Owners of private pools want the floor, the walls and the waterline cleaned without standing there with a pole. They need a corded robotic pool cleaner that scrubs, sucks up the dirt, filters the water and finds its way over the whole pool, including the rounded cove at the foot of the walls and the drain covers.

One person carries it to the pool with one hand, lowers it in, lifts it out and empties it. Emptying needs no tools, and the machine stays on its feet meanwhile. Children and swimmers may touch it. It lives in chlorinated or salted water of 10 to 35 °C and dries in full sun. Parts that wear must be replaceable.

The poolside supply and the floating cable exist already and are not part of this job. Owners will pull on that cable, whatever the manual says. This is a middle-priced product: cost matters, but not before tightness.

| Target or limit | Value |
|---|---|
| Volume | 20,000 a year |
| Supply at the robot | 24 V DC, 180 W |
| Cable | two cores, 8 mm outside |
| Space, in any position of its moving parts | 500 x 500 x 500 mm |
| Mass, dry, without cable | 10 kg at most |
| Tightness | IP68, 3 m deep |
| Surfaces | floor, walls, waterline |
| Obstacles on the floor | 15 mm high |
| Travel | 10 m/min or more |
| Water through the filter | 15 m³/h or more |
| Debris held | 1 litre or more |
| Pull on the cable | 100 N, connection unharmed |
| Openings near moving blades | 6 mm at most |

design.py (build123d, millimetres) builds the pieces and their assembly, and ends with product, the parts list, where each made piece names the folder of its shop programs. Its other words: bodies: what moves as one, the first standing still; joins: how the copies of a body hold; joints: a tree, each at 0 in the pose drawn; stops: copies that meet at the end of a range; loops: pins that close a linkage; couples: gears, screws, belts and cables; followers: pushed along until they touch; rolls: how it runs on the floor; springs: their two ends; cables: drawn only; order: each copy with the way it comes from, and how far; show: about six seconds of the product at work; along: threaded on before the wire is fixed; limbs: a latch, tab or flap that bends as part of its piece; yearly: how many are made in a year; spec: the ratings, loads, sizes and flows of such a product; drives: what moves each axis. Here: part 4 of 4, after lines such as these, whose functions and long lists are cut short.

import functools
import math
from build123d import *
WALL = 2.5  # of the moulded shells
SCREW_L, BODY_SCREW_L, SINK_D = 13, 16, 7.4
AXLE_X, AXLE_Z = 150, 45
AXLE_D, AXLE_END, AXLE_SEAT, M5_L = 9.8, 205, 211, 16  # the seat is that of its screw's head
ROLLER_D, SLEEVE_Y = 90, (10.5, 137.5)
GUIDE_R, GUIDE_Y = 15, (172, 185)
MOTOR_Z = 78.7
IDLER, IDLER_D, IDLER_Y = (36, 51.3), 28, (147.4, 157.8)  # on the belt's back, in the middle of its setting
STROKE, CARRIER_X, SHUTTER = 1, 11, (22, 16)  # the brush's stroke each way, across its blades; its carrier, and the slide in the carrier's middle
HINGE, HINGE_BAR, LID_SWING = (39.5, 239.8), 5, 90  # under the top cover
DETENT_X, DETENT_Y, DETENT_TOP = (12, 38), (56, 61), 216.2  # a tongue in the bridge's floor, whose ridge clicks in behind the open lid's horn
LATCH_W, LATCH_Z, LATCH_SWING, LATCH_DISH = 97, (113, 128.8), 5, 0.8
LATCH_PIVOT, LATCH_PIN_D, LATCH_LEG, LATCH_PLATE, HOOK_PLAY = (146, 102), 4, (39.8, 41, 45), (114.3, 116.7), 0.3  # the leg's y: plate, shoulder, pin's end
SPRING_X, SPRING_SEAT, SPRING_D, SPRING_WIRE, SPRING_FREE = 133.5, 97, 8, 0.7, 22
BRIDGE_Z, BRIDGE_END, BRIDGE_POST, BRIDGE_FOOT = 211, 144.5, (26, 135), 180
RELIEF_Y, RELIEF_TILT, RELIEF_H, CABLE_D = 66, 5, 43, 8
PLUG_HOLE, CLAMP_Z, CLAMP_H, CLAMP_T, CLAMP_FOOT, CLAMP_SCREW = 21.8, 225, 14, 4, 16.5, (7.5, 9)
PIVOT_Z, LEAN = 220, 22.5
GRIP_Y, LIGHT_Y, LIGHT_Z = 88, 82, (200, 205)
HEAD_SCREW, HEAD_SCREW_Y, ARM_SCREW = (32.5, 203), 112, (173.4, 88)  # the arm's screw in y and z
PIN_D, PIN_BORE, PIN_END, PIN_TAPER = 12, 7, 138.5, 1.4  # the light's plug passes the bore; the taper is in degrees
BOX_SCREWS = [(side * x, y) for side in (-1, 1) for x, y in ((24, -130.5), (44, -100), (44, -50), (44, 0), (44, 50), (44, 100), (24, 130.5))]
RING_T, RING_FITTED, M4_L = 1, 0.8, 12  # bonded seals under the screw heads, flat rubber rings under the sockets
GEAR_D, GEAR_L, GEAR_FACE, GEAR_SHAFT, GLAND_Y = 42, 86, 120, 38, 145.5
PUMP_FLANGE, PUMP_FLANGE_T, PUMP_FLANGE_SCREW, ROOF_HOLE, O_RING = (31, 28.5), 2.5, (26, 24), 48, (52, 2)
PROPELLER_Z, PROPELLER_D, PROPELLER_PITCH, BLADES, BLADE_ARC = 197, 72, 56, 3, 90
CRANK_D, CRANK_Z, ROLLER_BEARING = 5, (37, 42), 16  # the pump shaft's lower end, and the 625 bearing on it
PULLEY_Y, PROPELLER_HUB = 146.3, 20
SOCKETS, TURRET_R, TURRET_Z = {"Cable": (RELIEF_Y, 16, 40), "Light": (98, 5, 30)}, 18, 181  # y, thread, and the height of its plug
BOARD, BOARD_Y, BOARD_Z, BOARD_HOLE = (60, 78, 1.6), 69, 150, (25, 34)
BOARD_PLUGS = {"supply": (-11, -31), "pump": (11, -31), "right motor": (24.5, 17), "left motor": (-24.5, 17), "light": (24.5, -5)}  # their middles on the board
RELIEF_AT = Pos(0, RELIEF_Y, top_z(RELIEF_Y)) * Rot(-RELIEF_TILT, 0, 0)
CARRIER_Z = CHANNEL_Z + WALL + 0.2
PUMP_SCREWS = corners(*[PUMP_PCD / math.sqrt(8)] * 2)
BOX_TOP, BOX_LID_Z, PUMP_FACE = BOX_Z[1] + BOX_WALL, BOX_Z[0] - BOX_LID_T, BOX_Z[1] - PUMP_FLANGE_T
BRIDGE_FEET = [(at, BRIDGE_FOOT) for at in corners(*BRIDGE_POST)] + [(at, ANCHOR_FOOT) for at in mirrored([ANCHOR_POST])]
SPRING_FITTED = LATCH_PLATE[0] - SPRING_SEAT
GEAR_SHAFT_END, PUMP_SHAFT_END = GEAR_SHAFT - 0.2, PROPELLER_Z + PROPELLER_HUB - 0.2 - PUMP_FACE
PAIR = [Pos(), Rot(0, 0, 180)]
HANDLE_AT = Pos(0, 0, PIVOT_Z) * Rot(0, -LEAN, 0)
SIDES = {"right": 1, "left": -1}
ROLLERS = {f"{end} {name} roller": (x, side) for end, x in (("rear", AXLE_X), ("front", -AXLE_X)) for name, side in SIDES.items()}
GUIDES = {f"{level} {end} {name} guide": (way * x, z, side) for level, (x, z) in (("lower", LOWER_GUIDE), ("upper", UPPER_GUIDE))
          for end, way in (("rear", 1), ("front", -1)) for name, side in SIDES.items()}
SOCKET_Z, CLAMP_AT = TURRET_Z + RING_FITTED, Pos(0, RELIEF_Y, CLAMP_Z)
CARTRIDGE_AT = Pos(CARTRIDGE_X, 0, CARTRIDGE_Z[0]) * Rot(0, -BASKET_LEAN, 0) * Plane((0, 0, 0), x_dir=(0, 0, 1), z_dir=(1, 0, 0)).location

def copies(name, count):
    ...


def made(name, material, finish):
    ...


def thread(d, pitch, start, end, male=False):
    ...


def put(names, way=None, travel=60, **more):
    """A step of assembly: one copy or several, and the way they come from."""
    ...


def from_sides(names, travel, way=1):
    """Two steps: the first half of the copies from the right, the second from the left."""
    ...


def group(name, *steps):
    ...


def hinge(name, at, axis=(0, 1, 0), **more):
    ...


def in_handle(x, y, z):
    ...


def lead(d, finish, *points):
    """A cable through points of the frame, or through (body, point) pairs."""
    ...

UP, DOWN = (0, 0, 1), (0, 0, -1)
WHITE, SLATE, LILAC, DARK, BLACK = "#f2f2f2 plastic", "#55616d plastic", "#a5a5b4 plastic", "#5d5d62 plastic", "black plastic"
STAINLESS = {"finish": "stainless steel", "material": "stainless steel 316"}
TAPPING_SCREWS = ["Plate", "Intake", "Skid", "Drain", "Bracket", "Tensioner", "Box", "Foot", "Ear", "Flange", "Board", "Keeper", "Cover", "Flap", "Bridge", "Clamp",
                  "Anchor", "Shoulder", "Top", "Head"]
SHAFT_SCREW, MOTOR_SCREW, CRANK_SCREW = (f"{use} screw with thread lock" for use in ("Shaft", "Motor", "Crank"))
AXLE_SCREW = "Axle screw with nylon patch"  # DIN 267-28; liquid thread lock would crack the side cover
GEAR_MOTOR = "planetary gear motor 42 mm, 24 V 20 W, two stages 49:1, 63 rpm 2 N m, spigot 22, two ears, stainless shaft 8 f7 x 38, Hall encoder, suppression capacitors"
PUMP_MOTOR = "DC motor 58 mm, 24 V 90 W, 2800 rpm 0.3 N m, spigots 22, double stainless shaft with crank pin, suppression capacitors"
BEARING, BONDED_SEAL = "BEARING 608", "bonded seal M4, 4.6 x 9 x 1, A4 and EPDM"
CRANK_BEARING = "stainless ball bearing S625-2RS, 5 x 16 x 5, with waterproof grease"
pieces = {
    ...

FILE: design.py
    **made("Body", "ASA", WHITE),
    **made("Hood", "ASA", DARK),
    **made("Trim float", "foam", "dark grey plastic"),
    **made("Latch", "acetal (POM)", LILAC),
    **made("Latch spring", "stainless steel 304", "stainless steel"),
    **made("Latch keeper", "ASA", WHITE),
    **made("Side cover", "ASA", WHITE),
    **made("Corner cap right", "ASA", SLATE),
    **made("Corner cap left", "ASA", SLATE),
    **made("Filter basket", "ASA", DARK),
    **made("Cartridge frame", "ASA", DARK),
    **made("Filter cloth", "fabric", "white fabric"),
    **made("Inlet flap", "silicone", "#33403b rubber"),
    **made("Basket cover", "ASA", DARK),
    **made("Grip pad", "foam", "black rubber"),
    **made("Bridge", "ASA", DARK),

    **made("Cable clamp", "acetal (POM)", DARK),
    **made("Shoulder", "ASA", SLATE),
    **made("Lid", "ASA", SLATE),
    **made("Window", "PC", "#303032 clear"),
    **made("Top cover", "ASA", WHITE),
    **made("Strain relief", "TPE", "#3c3c40 rubber"),
    **made("Handle", "ASA", WHITE),
    **made("Pivot pin", "PVDF", DARK),
    **made("Float", "foam", "white plastic"),
    **made("Arm cover", "ASA", SLATE),
    **{f"{use} screw": {"bought": "TAPPING 3.5x13", **STAINLESS} for use in TAPPING_SCREWS},
    **{f"{use} screw": {"bought": f"TAPPING 3.5x{BODY_SCREW_L}", **STAINLESS} for use in ("Body", "Wheel")},
    "Arm screw": {"bought": "countersunk thread-forming screw ISO 7050 3.5 x 13, A4", **STAINLESS, "grams": 0.9,
                  "threads": [thread(3.5, -1.3, (0, 0, -1.75), (0, 0, -SCREW_L), True)]},
    **{name: {"bought": f"ISO7045 {size}", **STAINLESS}
       for name, size in ((MOTOR_SCREW, f"M4x{M4_L}"), (SHAFT_SCREW, f"M4x{M4_L}"), (AXLE_SCREW, f"M5x{M5_L}"), (CRANK_SCREW, "M3x6"))},
    "Flange O-ring": {"bought": f"ORING {O_RING[0]}x{O_RING[1]}", "material": "rubber EPDM", "finish": "black rubber"},
    "Crank washer": {"bought": "ISO7089 M3", **STAINLESS},
    "Bonded seal ring": {"bought": BONDED_SEAL, **STAINLESS, "grams": 0.3},
    "Bonded seal lip": {"bought": BONDED_SEAL, "material": "rubber EPDM", "finish": "black rubber", "grams": 0.02},
    "Shaft washer": {"bought": "ISO7093 M4", **STAINLESS},
    **{f"{use} washer": {"bought": "washer ISO 7093 3.5, A4", **STAINLESS, "grams": 0.5} for use in ("Plate", "Drain", "Tensioner")},
    "Flap washer": {"bought": "washer ISO 7089 3.5, A4", **STAINLESS, "grams": 0.2},
    "Bush": {"bought": "flanged plain bush 10 x 12 x 10, flange 18, plastic", "material": "acetal (POM)", "finish": BLACK, "grams": 0.7},
    "Drive belt": {"bought": "timing belt HTD 450-5M-9, polyurethane with aramid cords", "material": "rubber", "finish": "black rubber", "grams": 14},
    "Bearing inner ring": {"bought": BEARING}, "Bearing outer ring": {"bought": BEARING},
    **{f"Crank bearing {ring} ring": {"bought": CRANK_BEARING, **STAINLESS, "grams": grams} for ring, grams in (("inner", 1.4), ("outer", 3.6))},
    "Shaft seal": {"bought": "radial shaft seal 8 x 22 x 7 for pressure to 5 bar, FKM, dust lip, stainless spring, packed with grease", "material": "rubber FKM",
                   "finish": "black rubber", "grams": 4},
    "Gear motor": {"bought": GEAR_MOTOR, "material": "steel", "finish": "zinc steel", "grams": 480},
    "Gear motor shaft": {"bought": GEAR_MOTOR, **STAINLESS, "grams": 20, "threads": [thread(4, 0.7, (0, 0, GEAR_SHAFT_END), (0, 0, GEAR_SHAFT_END - 12))]},
    "Pump motor": {"bought": PUMP_MOTOR, "material": "steel", "finish": "zinc steel", "grams": 950,
                   "threads": [thread(4, 0.7, (x, y, 0), (x, y, -10)) for x, y in PUMP_SCREWS]},
    "Pump motor shaft": {"bought": PUMP_MOTOR, **STAINLESS, "grams": 70,
                         "threads": [thread(4, 0.7, (0, 0, PUMP_SHAFT_END), (0, 0, PUMP_SHAFT_END - 12)),
                                     thread(3, 0.5, (0, STROKE, CRANK_Z[0] + 0.1 - PUMP_FACE), (0, STROKE, CRANK_Z[0] + 8 - PUMP_FACE))]},
    "Light strip": {"bought": "flexible blue LED strip potted in silicone, 24 V 1.5 W, IP68, self-adhesive", "material": "silicone", "finish": "#8fb4d8 plastic", "grams": 4},
    "Desiccant bag": {"bought": "silica gel sachet 5 g, self-adhesive", "material": "fabric", "finish": "white fabric", "grams": 5},
}
for (use, (_, d, _)), (amps, pitch, coupling) in zip(SOCKETS.items(), ((10, 1.5, (18, 1, 14)), (1, 0.5, (5, 0.5, 10)))):
    nylon, (*size, top) = {"material": "PA6", "finish": BLACK}, coupling
    pieces[f"{use} socket"] = {"bought": f"panel socket M{d}, IP68, 2 poles {amps} A, keyed", **nylon, "grams": d // 2,
                               "threads": [thread(d, pitch, (0, 0, 0), (0, 0, -12), True), thread(*size, (0, 0, 4), (0, 0, top), True)]}
    pieces[f"{use} socket nut"] = {"bought": f"lock nut M{d} x {pitch}, polyamide", **nylon, "grams": 1, "threads": [thread(d, pitch, (0, 0, 0), (0, 0, 4.5))]}
    pieces[f"{use} socket ring"] = {"bought": f"flat sealing ring {d} x {d + min(d, 6)} x 1, EPDM", "material": "rubber EPDM", "finish": "black rubber", "grams": 0.2}
    pieces[f"{use} plug"] = {"bought": f"cable plug for the M{d} socket, IP68, 2 poles {amps} A, keyed, with coupling ring", **nylon, "grams": d,
                             "threads": [thread(*size, (0, 0, 6), (0, 0, top))]}

bodies, joins, joints, couples, order = {"frame": ["Chassis-1"]}, [], [], [], []

# Rollers: cap, wheel and outer hub are screwed together, and both hubs snap into the tube, so that each piece can be changed; a bush is shut in behind its flange
roller_groups, wheels = [], copies("Drive wheel", 2) + copies("Wheel", 2)
for k, (name, (x, side)) in enumerate(ROLLERS.items(), 1):
    wheel, tube, sleeve, cap = wheels[k - 1], *(f"{piece}-{k}" for piece in ("Roller tube", "Roller sleeve", "Wheel cap"))
    hubs, bushes, out, inward = [f"Roller hub-{k + n}" for n in (0, 4)], [f"Bush-{k + n}" for n in (0, 4, 8)], (0, side, 0), (0, -side, 0)
    screws = copies("Wheel screw", 3 * k)[-3:]
    bodies[name] = [tube, sleeve, wheel, cap, *hubs, *bushes, *screws]
    joins += [[hub, tube, "snap"] for hub in hubs]
    joins += [[a, b, "press"] for a, b in ((sleeve, tube), *zip(bushes, (*hubs, cap)))]  # the sleeve is stretched over the tube's ribs
    joints.append(hinge(name, (x, side * sum(SLEEVE_Y) / 2, AXLE_Z)))
    roller_groups += [group(f"{name}'s hub", put(hubs[1]), put(bushes[1], out, 20)),
                      group(f"{name}'s wheel", put(cap), put(bushes[2], out, 20), put(wheel, inward, 45), put(f"@{name}'s hub", inward, 20), put(screws, inward, 40)),
                      group(name, put(tube), put(sleeve, out, 150), put(hubs[0], inward, 25), put(bushes[0], inward, 20), put(f"@{name}'s wheel", out, 25))]

# Each side: motor pulley, belt and idler, rear wheel, track, front wheel and guide wheels
for k, (name, side) in enumerate(SIDES.items(), 1):
    motor, rear, track = f"{name} motor", f"rear {name} roller", f"Track-{k}"
    bodies[motor] = [f"{piece}-{k}" for piece in ("Gear motor shaft", "Motor pulley", "Shaft washer", SHAFT_SCREW, "Bearing inner ring")]
    joints.append(hinge(motor, (0, side * PULLEY_Y, MOTOR_Z)))
    joins.append([f"Bearing outer ring-{k}", "Motor box-1", "press"])
    joins.append([f"Bearing inner ring-{k}", f"Gear motor shaft-{k}", "glue"])  # a slip fit, with retaining compound of medium strength and activator
    couples.append({"follows": motor, "drive": rear, "between": [f"Motor pulley-{k}", f"Drive wheel-{k}"], "belt": f"Drive belt-{k}"})
    bodies[f"{name} idler"] = [f"Idler-{k}"]
    joints.append(hinge(f"{name} idler", (IDLER[0], side * sum(IDLER_Y) / 2, IDLER[1])))
    couples.append({"follows": f"{name} idler", "drive": rear, "between": [f"Idler-{k}", f"Drive wheel-{k}"], "belt": f"Drive belt-{k}", "crossed": True})
    couples.append({"follows": f"front {name} roller", "drive": rear, "between": [f"Wheel-{k}", f"Drive wheel-{k}"], "belt": track})
for k, (name, (x, z, side)) in enumerate(GUIDES.items(), 1):
    n = 1 if side > 0 else 2
    bodies[name] = [f"Guide wheel-{k}"]
    joints.append(hinge(name, (x, side * sum(GUIDE_Y) / 2, z)))
    couples.append({"follows": name, "drive": list(ROLLERS)[n - 1], "between": [f"Guide wheel-{k}", f"Drive wheel-{n}"], "belt": f"Track-{n}"})

# Pump and brush
bodies["pump"] = ["Pump motor shaft-1", "Propeller-1", "Shaft washer-3", f"{SHAFT_SCREW}-3", "Crank bearing inner ring-1", "Crank washer-1", f"{CRANK_SCREW}-1"]
bodies["crank roller"] = ["Crank bearing outer ring-1"]
bodies["brush"] = ["Brush carrier-1", "Brush-1"]
joints.append(hinge("pump", (0, 0, PROPELLER_Z), UP))
joints.append({**hinge("crank roller", (0, STROKE, sum(CRANK_Z) / 2), UP), "on": "pump"})
joints.append({"name": "brush", "type": "slide", "on": "frame", "moves": "brush", "at": [0, 0, CARRIER_Z], "axis": [1, 0, 0], "range": [-STROKE, STROKE]})
joins += [["Brush-1", "Brush carrier-1", "snap"], ["Desiccant bag-1", "Gear motor-2", "glue"], ["Strain relief-1", "Top cover-1", "snap"]]
joins += [[f"Shaft seal-{k}", seat, "press"] for k, seat in enumerate(2 * ["Motor box-1", "Motor box-1", "Pump flange-1", "Box lid-1"], 1)]

# Handle, lids, latches and filters
bodies["handle"] = ["Handle-1", "Light strip-1", *copies("Pivot pin", 2), *copies("Float", 2), *copies("Arm cover", 2), *copies("Head screw", 4), *copies("Arm screw", 2)]
joints.append(hinge("handle", (0, 0, PIVOT_Z), range=[0, 2 * LEAN]))
joins += [["Light strip-1", "Handle-1", "glue"], *[[f"Float-{k}", f"Arm cover-{k}", "press"] for k in (1, 2)]]
joins += [[pin, "Bridge-1", "snap"] for pin in copies("Pivot pin", 2)]
stops, springs = [{"joint": "handle", "at": at, "between": ["Pivot pin-1", "Shoulder-1"]} for at in (0, 2 * LEAN)], []
limbs, followers = [], []
for k, (end, way) in enumerate((("rear", 1), ("front", -1)), 1):
    lid, latch = f"{end} lid", f"{end} latch"
    bodies[lid], bodies[latch] = [f"Lid-{k}", f"Window-{k}"], [f"Latch-{k}"]
    joints.append(hinge(latch, (way * LATCH_PIVOT[0], 0, LATCH_PIVOT[1]), (0, -way, 0), range=[0, LATCH_SWING]))
    joints.append(hinge(lid, (way * HINGE[0], 0, HINGE[1]), (0, -way, 0), range=[0, LID_SWING], after={latch: LATCH_SWING}, holds_by=["Bridge-1", f"Lid-{k}"]))
    for name, side in SIDES.items():
        (root, tip), (y0, y1), detent = DETENT_X, DETENT_Y, f"{end} {name} detent"
        xs, ys = sorted([way * root, way * (tip + 0.5)]), sorted([side * (y0 - 0.5), side * (y1 + 0.5)])
        limbs.append({"name": detent, "of": "Bridge-1", "box": [[xs[0], ys[0], BRIDGE_Z - 0.5], [xs[1], ys[1], DETENT_TOP + 0.5]],
                      "at": [way * root, sum(ys) / 2, BRIDGE_Z + WALL / 2], "axis": [0, way, 0], "range": [0, 5]})
        followers.append({"joint": detent, "between": ["Bridge-1", f"Lid-{k}"], "toward": -1})
    stops += [{"joint": latch, "at": 0, "between": [f"Latch-{k}", f"Latch keeper-{k}"]}, {"joint": latch, "at": LATCH_SWING, "between": [f"Latch-{k}", "Body-1"]},
              {"joint": lid, "at": LID_SWING, "between": [f"Lid-{k}", "Bridge-1"]}]
    springs.append({"copy": f"Latch spring-{k}", "from": ["frame", [way * SPRING_X, 0, SPRING_SEAT]], "to": [latch, [way * SPRING_X, 0, SPRING_SEAT + SPRING_FITTED]]})
    joins += [[f"Window-{k}", f"Lid-{k}", "glue"], [f"Basket cover-{k}", f"Filter basket-{k}", "snap"], [f"Filter basket-{k}", "Hood-1", "rests"]]
    joins += [[f"Inlet seal-{k}", "Chassis-1", "glue"], [f"Trim float-{k}", "Body-1", "glue"]]
    joins += [[f"Filter cloth-{k}", f"Cartridge frame-{k}", "glue"], [f"Grip pad-{k}", f"Basket cover-{k}", "glue"]]
    joins += [[f"Corner cap {hand}-{k}", f"Side cover-{k}", "snap"] for hand in SIDES]

seals = copies("Shaft seal", 8)
order = [
    group("left gear motor", put(["Gear motor-2", "Gear motor shaft-2"]), put("Desiccant bag-1", UP, 20)),
    group("pump motor", put(["Pump motor-1", "Pump motor shaft-1"]), put("Pump flange-1", UP, 70),
          put([f"Bonded seal {part}-{k + 1}" for k in range(4) for part in ("ring", "lip")], UP, 30), put(copies(MOTOR_SCREW, 4), UP, 30),
          put(seals[2], UP), put(seals[6], UP), put("Flange O-ring-1", UP, 70)),
    group("box lid", put("Box lid-1"), put("Box gasket-1", UP, 25)),
    # All five leads are plugged into the board while the box is still empty, and the motors lie beside it
    group("motor unit", put("Motor box-1"), *[put([f"{use} {part}-1" for use in SOCKETS], UP, 30) for part in ("socket ring", "socket")],
          put([f"{use} socket nut-1" for use in SOCKETS], DOWN, 140), put("Control board-1", DOWN, 120), put(copies("Board screw", 4), DOWN, 120),
          put(["Gear motor-1", "Gear motor shaft-1"], path=[[0, -GEAR_SHAFT - 2, 0], [0, 0, -70]]), put("@left gear motor", path=[[0, GEAR_SHAFT + 2, 0], [0, 0, -70]]),
          *from_sides([f"Bearing {ring} ring-{k}" for k in (1, 2) for ring in ("inner", "outer")], 45), put(copies("Ear screw", 4), DOWN, 50),
          *from_sides(seals[:2], 40), *from_sides(seals[4:6], 40), put("@pump motor", DOWN, 180), put(copies("Flange screw", 4), DOWN, 130),
          put("@box lid", DOWN, 40), put(copies("Box screw", len(BOX_SCREWS)), DOWN, 30), put(seals[3], DOWN, 30), put(seals[7], DOWN, 30),
          put([f"Crank bearing {ring} ring-1" for ring in ("inner", "outer")], DOWN, 15), put("Crank washer-1", DOWN, 15), put(f"{CRANK_SCREW}-1", DOWN, 15),
          put("Propeller-1", UP, 30), put("Shaft washer-3", UP, 15), put(f"{SHAFT_SCREW}-3", UP, 20)),
    group("brush", put("Brush carrier-1"), put("Brush-1", DOWN, 15)),
    *roller_groups,
    *[group(f"{end} axle", put(f"Axle-{k}"), *from_sides([f"@{end} {name} roller" for name in SIDES], 220)) for k, end in ((1, "rear"), (2, "front"))],
    *[group(f"tensioner {k}", put(f"Tensioner-{k}"), put(f"Idler-{k}", (0, -side, 0), 20)) for k, side in enumerate(SIDES.values(), 1)],
    *[group(f"cartridge {k}", put(f"Cartridge frame-{k}"), put(f"Filter cloth-{k}", list(Plane(turn * CARTRIDGE_AT).z_dir), 20)) for k, turn in enumerate(PAIR, 1)],
    *[group(f"filter {k}", put(f"Filter basket-{k}"), put(f"Inlet flap-{k}", UP, 120),
            *[put(copies(f"Flap {part}", 6)[3 * k - 3:3 * k], UP, 130) for part in ("washer", "screw")], put(f"@cartridge {k}", UP, 110),
            put(f"Basket cover-{k}", UP, 35), put(f"Grip pad-{k}", UP, 15)) for k in (1, 2)],
    *[group(f"lid {k}", put(f"Lid-{k}"), put(f"Window-{k}", UP, 90)) for k in (1, 2)],
    *[group(f"arm cover {k}", put(f"Arm cover-{k}"), put(f"Float-{k}", (0, -side, 0), 50)) for k, side in enumerate(SIDES.values(), 1)],
    group("top cover", put("Top cover-1"), put("Strain relief-1", list(Plane(RELIEF_AT).z_dir), 20)),
    group("cable clamp", put("Cable clamp-1"), put("Cable clamp-2", (-1, 0, 0), 15), put("Clamp screw-1", (1, 0, 0), 35), put("Clamp screw-2", (-1, 0, 0), 35)),
    group("handle", put("Handle-1"), put("Light strip-1", list(-Plane(HANDLE_AT).x_dir), 20)),
    put("Chassis-1"), put(copies("Drain flap", 2), DOWN, 25), put(copies("Drain washer", 2), DOWN, 25), put(copies("Drain screw", 2), DOWN, 35),
    put(copies("Inlet seal", 2), UP, 80), put("@motor unit", UP, 90), put(copies("Foot screw", 4), UP, 130),
    put("@brush", DOWN, 30), put("Bottom plate-1", DOWN, 35), put(copies("Plate washer", 2), DOWN, 25), put(copies("Plate screw", 2), DOWN, 35),
    put(copies("Intake", 2), DOWN, 35), put(copies("Intake screw", 2), DOWN, 35),
    put(copies("Skid", 4), DOWN, 30), put(copies("Skid screw", 4), DOWN, 40),
    *from_sides(copies("Motor pulley", 2), 70), *from_sides(copies("Shaft washer", 2), 60), *from_sides(copies(SHAFT_SCREW, 2), 70),
    # With the chassis on its back, the axles lie in their forks until the brackets take their ends. The belts are passed over wheels and pulleys, and the
    # tensioners go under them; these are set through the brackets, and the tracks are then stretched over the caps
    put("@rear axle", DOWN, 80), put("@front axle", DOWN, 80), put(copies("Drive belt", 2), in_place="wound"),
    *from_sides(["@tensioner 1", "@tensioner 2"], 50), *from_sides(copies("Guide wheel", 8)[::2] + copies("Guide wheel", 8)[1::2], 30),
    *from_sides(copies("Side bracket", 2), 50), *from_sides(copies("Bracket screw", 6), 60),
    *from_sides(copies("Tensioner washer", 2), 50), *from_sides(copies("Tensioner screw", 2), 60), put(copies("Track", 2), in_place="wound"),
    put("Body-1", UP, 180), put("Hood-1", UP, 130), put(copies("Body screw", 4), UP, 160), put(copies("Trim float", 2), UP, 100),
    put(copies("Latch spring", 2), UP, 100), put(copies("Latch", 2), UP, 100),
    put(copies("Latch keeper", 2), UP, 100), put(copies("Keeper screw", 4), UP, 100),
    *from_sides(copies("Side cover", 2), 80), *from_sides(copies("Cover screw", 4), 80), *from_sides(copies(AXLE_SCREW, 4), 30),
    *from_sides([f"Corner cap {hand}-{k}" for k in (1, 2) for hand in SIDES], 30),
    put("Bridge-1", UP, 80), put(copies("Bridge screw", len(BRIDGE_FEET)), UP, 90), put("Cable plug-1", UP, 70), put("@cable clamp", UP, 30),
    put(copies("Anchor screw", 2), UP, 40), *from_sides(copies("Shoulder", 2), 70), *from_sides(copies("Shoulder screw", 4), 50),
    # The light's slim plug is passed through the right pivot pin into the open bridge
    put("@handle", UP, 110), *from_sides(copies("Pivot pin", 2), 80), put("Light plug-1", UP, 50),
    *from_sides(["@arm cover 1", "@arm cover 2"], 110), *from_sides(copies("Head screw", 4), 120), *from_sides(copies("Arm screw", 2), 25, -1),
    *[put(f"@filter {k}", path=[[0, 0, 66], [14 * way, 0, 14], [0, 0, 35], [120 * way, 0, 0]]) for k, way in ((1, 1), (2, -1))],
    *[put(f"@lid {k}", path=[[3.3 * way, 0, 0.3], [0, 0, 60], [150 * way, 0, 0]]) for k, way in ((1, 1), (2, -1))],
    put("@top cover", UP, 40), put(copies("Top screw", 4), UP, 40),
]


def plug_end(name):
    """The last two points of a lead, which rises into its plug on the board."""
    x, y = BOARD_PLUGS[name]
    return [(-x, BOARD_Y + y, BOARD_Z - BOARD[2] - drop) for drop in (16, 6)]


# The poolside supply, the 18 m floating cable beyond its strain relief and the swivel are left out.
# Supply rails: +24 V, 7.5 A at the robot (26 V at the poolside supply, whose button and cut-offs stop everything), by cable, plug and socket to J1 and the fuse.
#   +5 V, 0.5 A from the step-down converter, for the gate driver and the encoders; +3.3 V, 0.25 A from the regulator, for controller, gyroscope and current amplifier.
#   A shunt in the inlet, its amplifier and a comparator hold the sum of all currents to 7.2 A: they cut the pump's pulses short, and leave the tracks their peak.
# Pump motor, 4.5 A and 6 A at peak: low-side MOSFET with flywheel diode and shunt (read to 13 A), J2, two cores of 1 mm2.
# Gear motors, 0.9 A and 1.6 A at peak each: a DRV8871 bridge with current limit, J3 and J4, six cores, four of them to the Hall encoder and its timer input.
# Light, 65 mA: resettable fuse, small MOSFET, J5, two cores by its socket and plug, the hollow pivot pin and the right arm.
LIGHT_AT = SOCKETS["Light"][0]
cables = [
    lead(CABLE_D, "blue rubber", (0, RELIEF_Y, SOCKET_Z + SOCKETS["Cable"][2] - 1), (0, RELIEF_Y, CLAMP_Z + CLAMP_H / 2),
         *[tuple((RELIEF_AT * Pos(0, 0, z)).position) for z in (10, RELIEF_H)]),
    lead(4, "black rubber", (0, RELIEF_Y, SOCKET_Z - 11), (0, RELIEF_Y + 4, 160), (2, 84, 156), (5, 101, 155.5), (8, 113.5, 144), (10, 111, 129), (11, 96, 121), (11, 62, 118),
         (11, 45, 120), *plug_end("supply")),
    # The motors' leads are long enough to be plugged in before the motors go in; they lie in loops, and none passes between the pump motor and a wall
    lead(4, "red rubber", (-4, 28, 107), (-3, 45, 106), (0, 75, 105), (0, 96, 105.5), (-2, 109, 117), (-5, 98, 129), (-8, 80, 126), (-10, 60, 118), (-11, 45, 120),
         *plug_end("pump")),
    lead(3.5, "grey rubber", (-12, 42, 95), (-21, 45, 102), (-27, 60, 103), (-27, 88, 103), (-19, 102, 105), (-10, 90, 108), (-12, 68, 109), (-21, 62, 111), (-26, 76, 114),
         (-24.5, 85, 123), *plug_end("right motor")),
    lead(3.5, "grey rubber", (15, -42, 92), (25, -42, 89), (29, -38, 75), (27, -27, 62), (24, 0, 60), (27, 27, 62), (29, 40, 75), (29, 52, 93), (27, 68, 108), (24.5, 82, 120),
         *plug_end("left motor")),
    lead(3, "black rubber", (0, LIGHT_AT, SOCKET_Z - 11), (-2, LIGHT_AT + 2, 162), (-6, 109, 155.5), (-10, 114, 144), (-14, 108, 131), (-17, 90, 122), (-21, 71, 121),
         *plug_end("light")),
    lead(3, "black rubber", *[("handle", in_handle(*p)) for p in ((-9.5, LIGHT_Y - 4, 203), (-5, LIGHT_Y - 2, 204), (0, 92, 202), (0, 99, 188), (0, 104, 168),
                                                                  (0, 118, 160), (0, 150, 160), (0, 174, 144), (4, 182, 120), (8.5, 186, ARM_SCREW[1]),
                                                                  (4, 189, 50), (0, 191, 16), (0, 188, 4), (0, 179, 0), (0, PIN_END, 0))],
         (0, 132, PIVOT_Z + 1), (0, 120, PIVOT_Z + 6), (0, 109, PIVOT_Z + 8), (0, LIGHT_AT + 2, PIVOT_Z + 2), (0, LIGHT_AT, SOCKET_Z + SOCKETS["Light"][2] - 1)),
]

product = {
    "name": "Robotic pool cleaner",
    "yearly": 20000,
    "pieces": pieces,
    "bodies": bodies,
    "joins": joins,
    "joints": joints,
    "stops": stops,
    "couples": couples,
    "loops": [{"type": "slot", "between": ["brush", "crank roller"], "at": [0, STROKE, sum(CRANK_Z) / 2], "axis": [0, 0, 1], "along": [0, 1, 0]}],
    "limbs": limbs,
    "followers": followers,
    "springs": springs,
    "rolls": {"along": [-1, 0, 0], "wheels": [[name, f"Roller sleeve-{k}"] for k, name in enumerate(ROLLERS, 1)]},
    "drives": [*[{"joint": f"rear {name} roller", "by": [f"Gear motor-{k}", f"Gear motor shaft-{k}"], "rated": 2.8, "peak": 5.5, "speed": 252}
                 for k, name in enumerate(SIDES, 1)],
               {"joint": "pump", "by": ["Pump motor-1", "Pump motor shaft-1"], "rated": 0.3, "peak": 0.4, "speed": 16800}],
    "cables": cables,
    "order": order,
    "show": [{"light": True, "move": {"roll": -300, "pump": 1440}, "seconds": 1.5, "steady": True},
             {"move": {"roll": -220, "pump": 2160, "handle": 2 * LEAN}, "seconds": 0.8},
             {"move": {"roll": 0, "pump": 3240}, "seconds": 1.1, "steady": True}, {"light": False, "move": {"front latch": LATCH_SWING}, "seconds": 0.3},
             {"move": {"front lid": LID_SWING}, "seconds": 0.9},
             {"move": {"front lid": 0}, "seconds": 0.8}, {"move": {"front latch": 0, "handle": 0}, "seconds": 0.7}],
    "spec": {"grams": 8500, "volts": 24, "watts": 180, "ip": 68, "depth_m": 3},
}
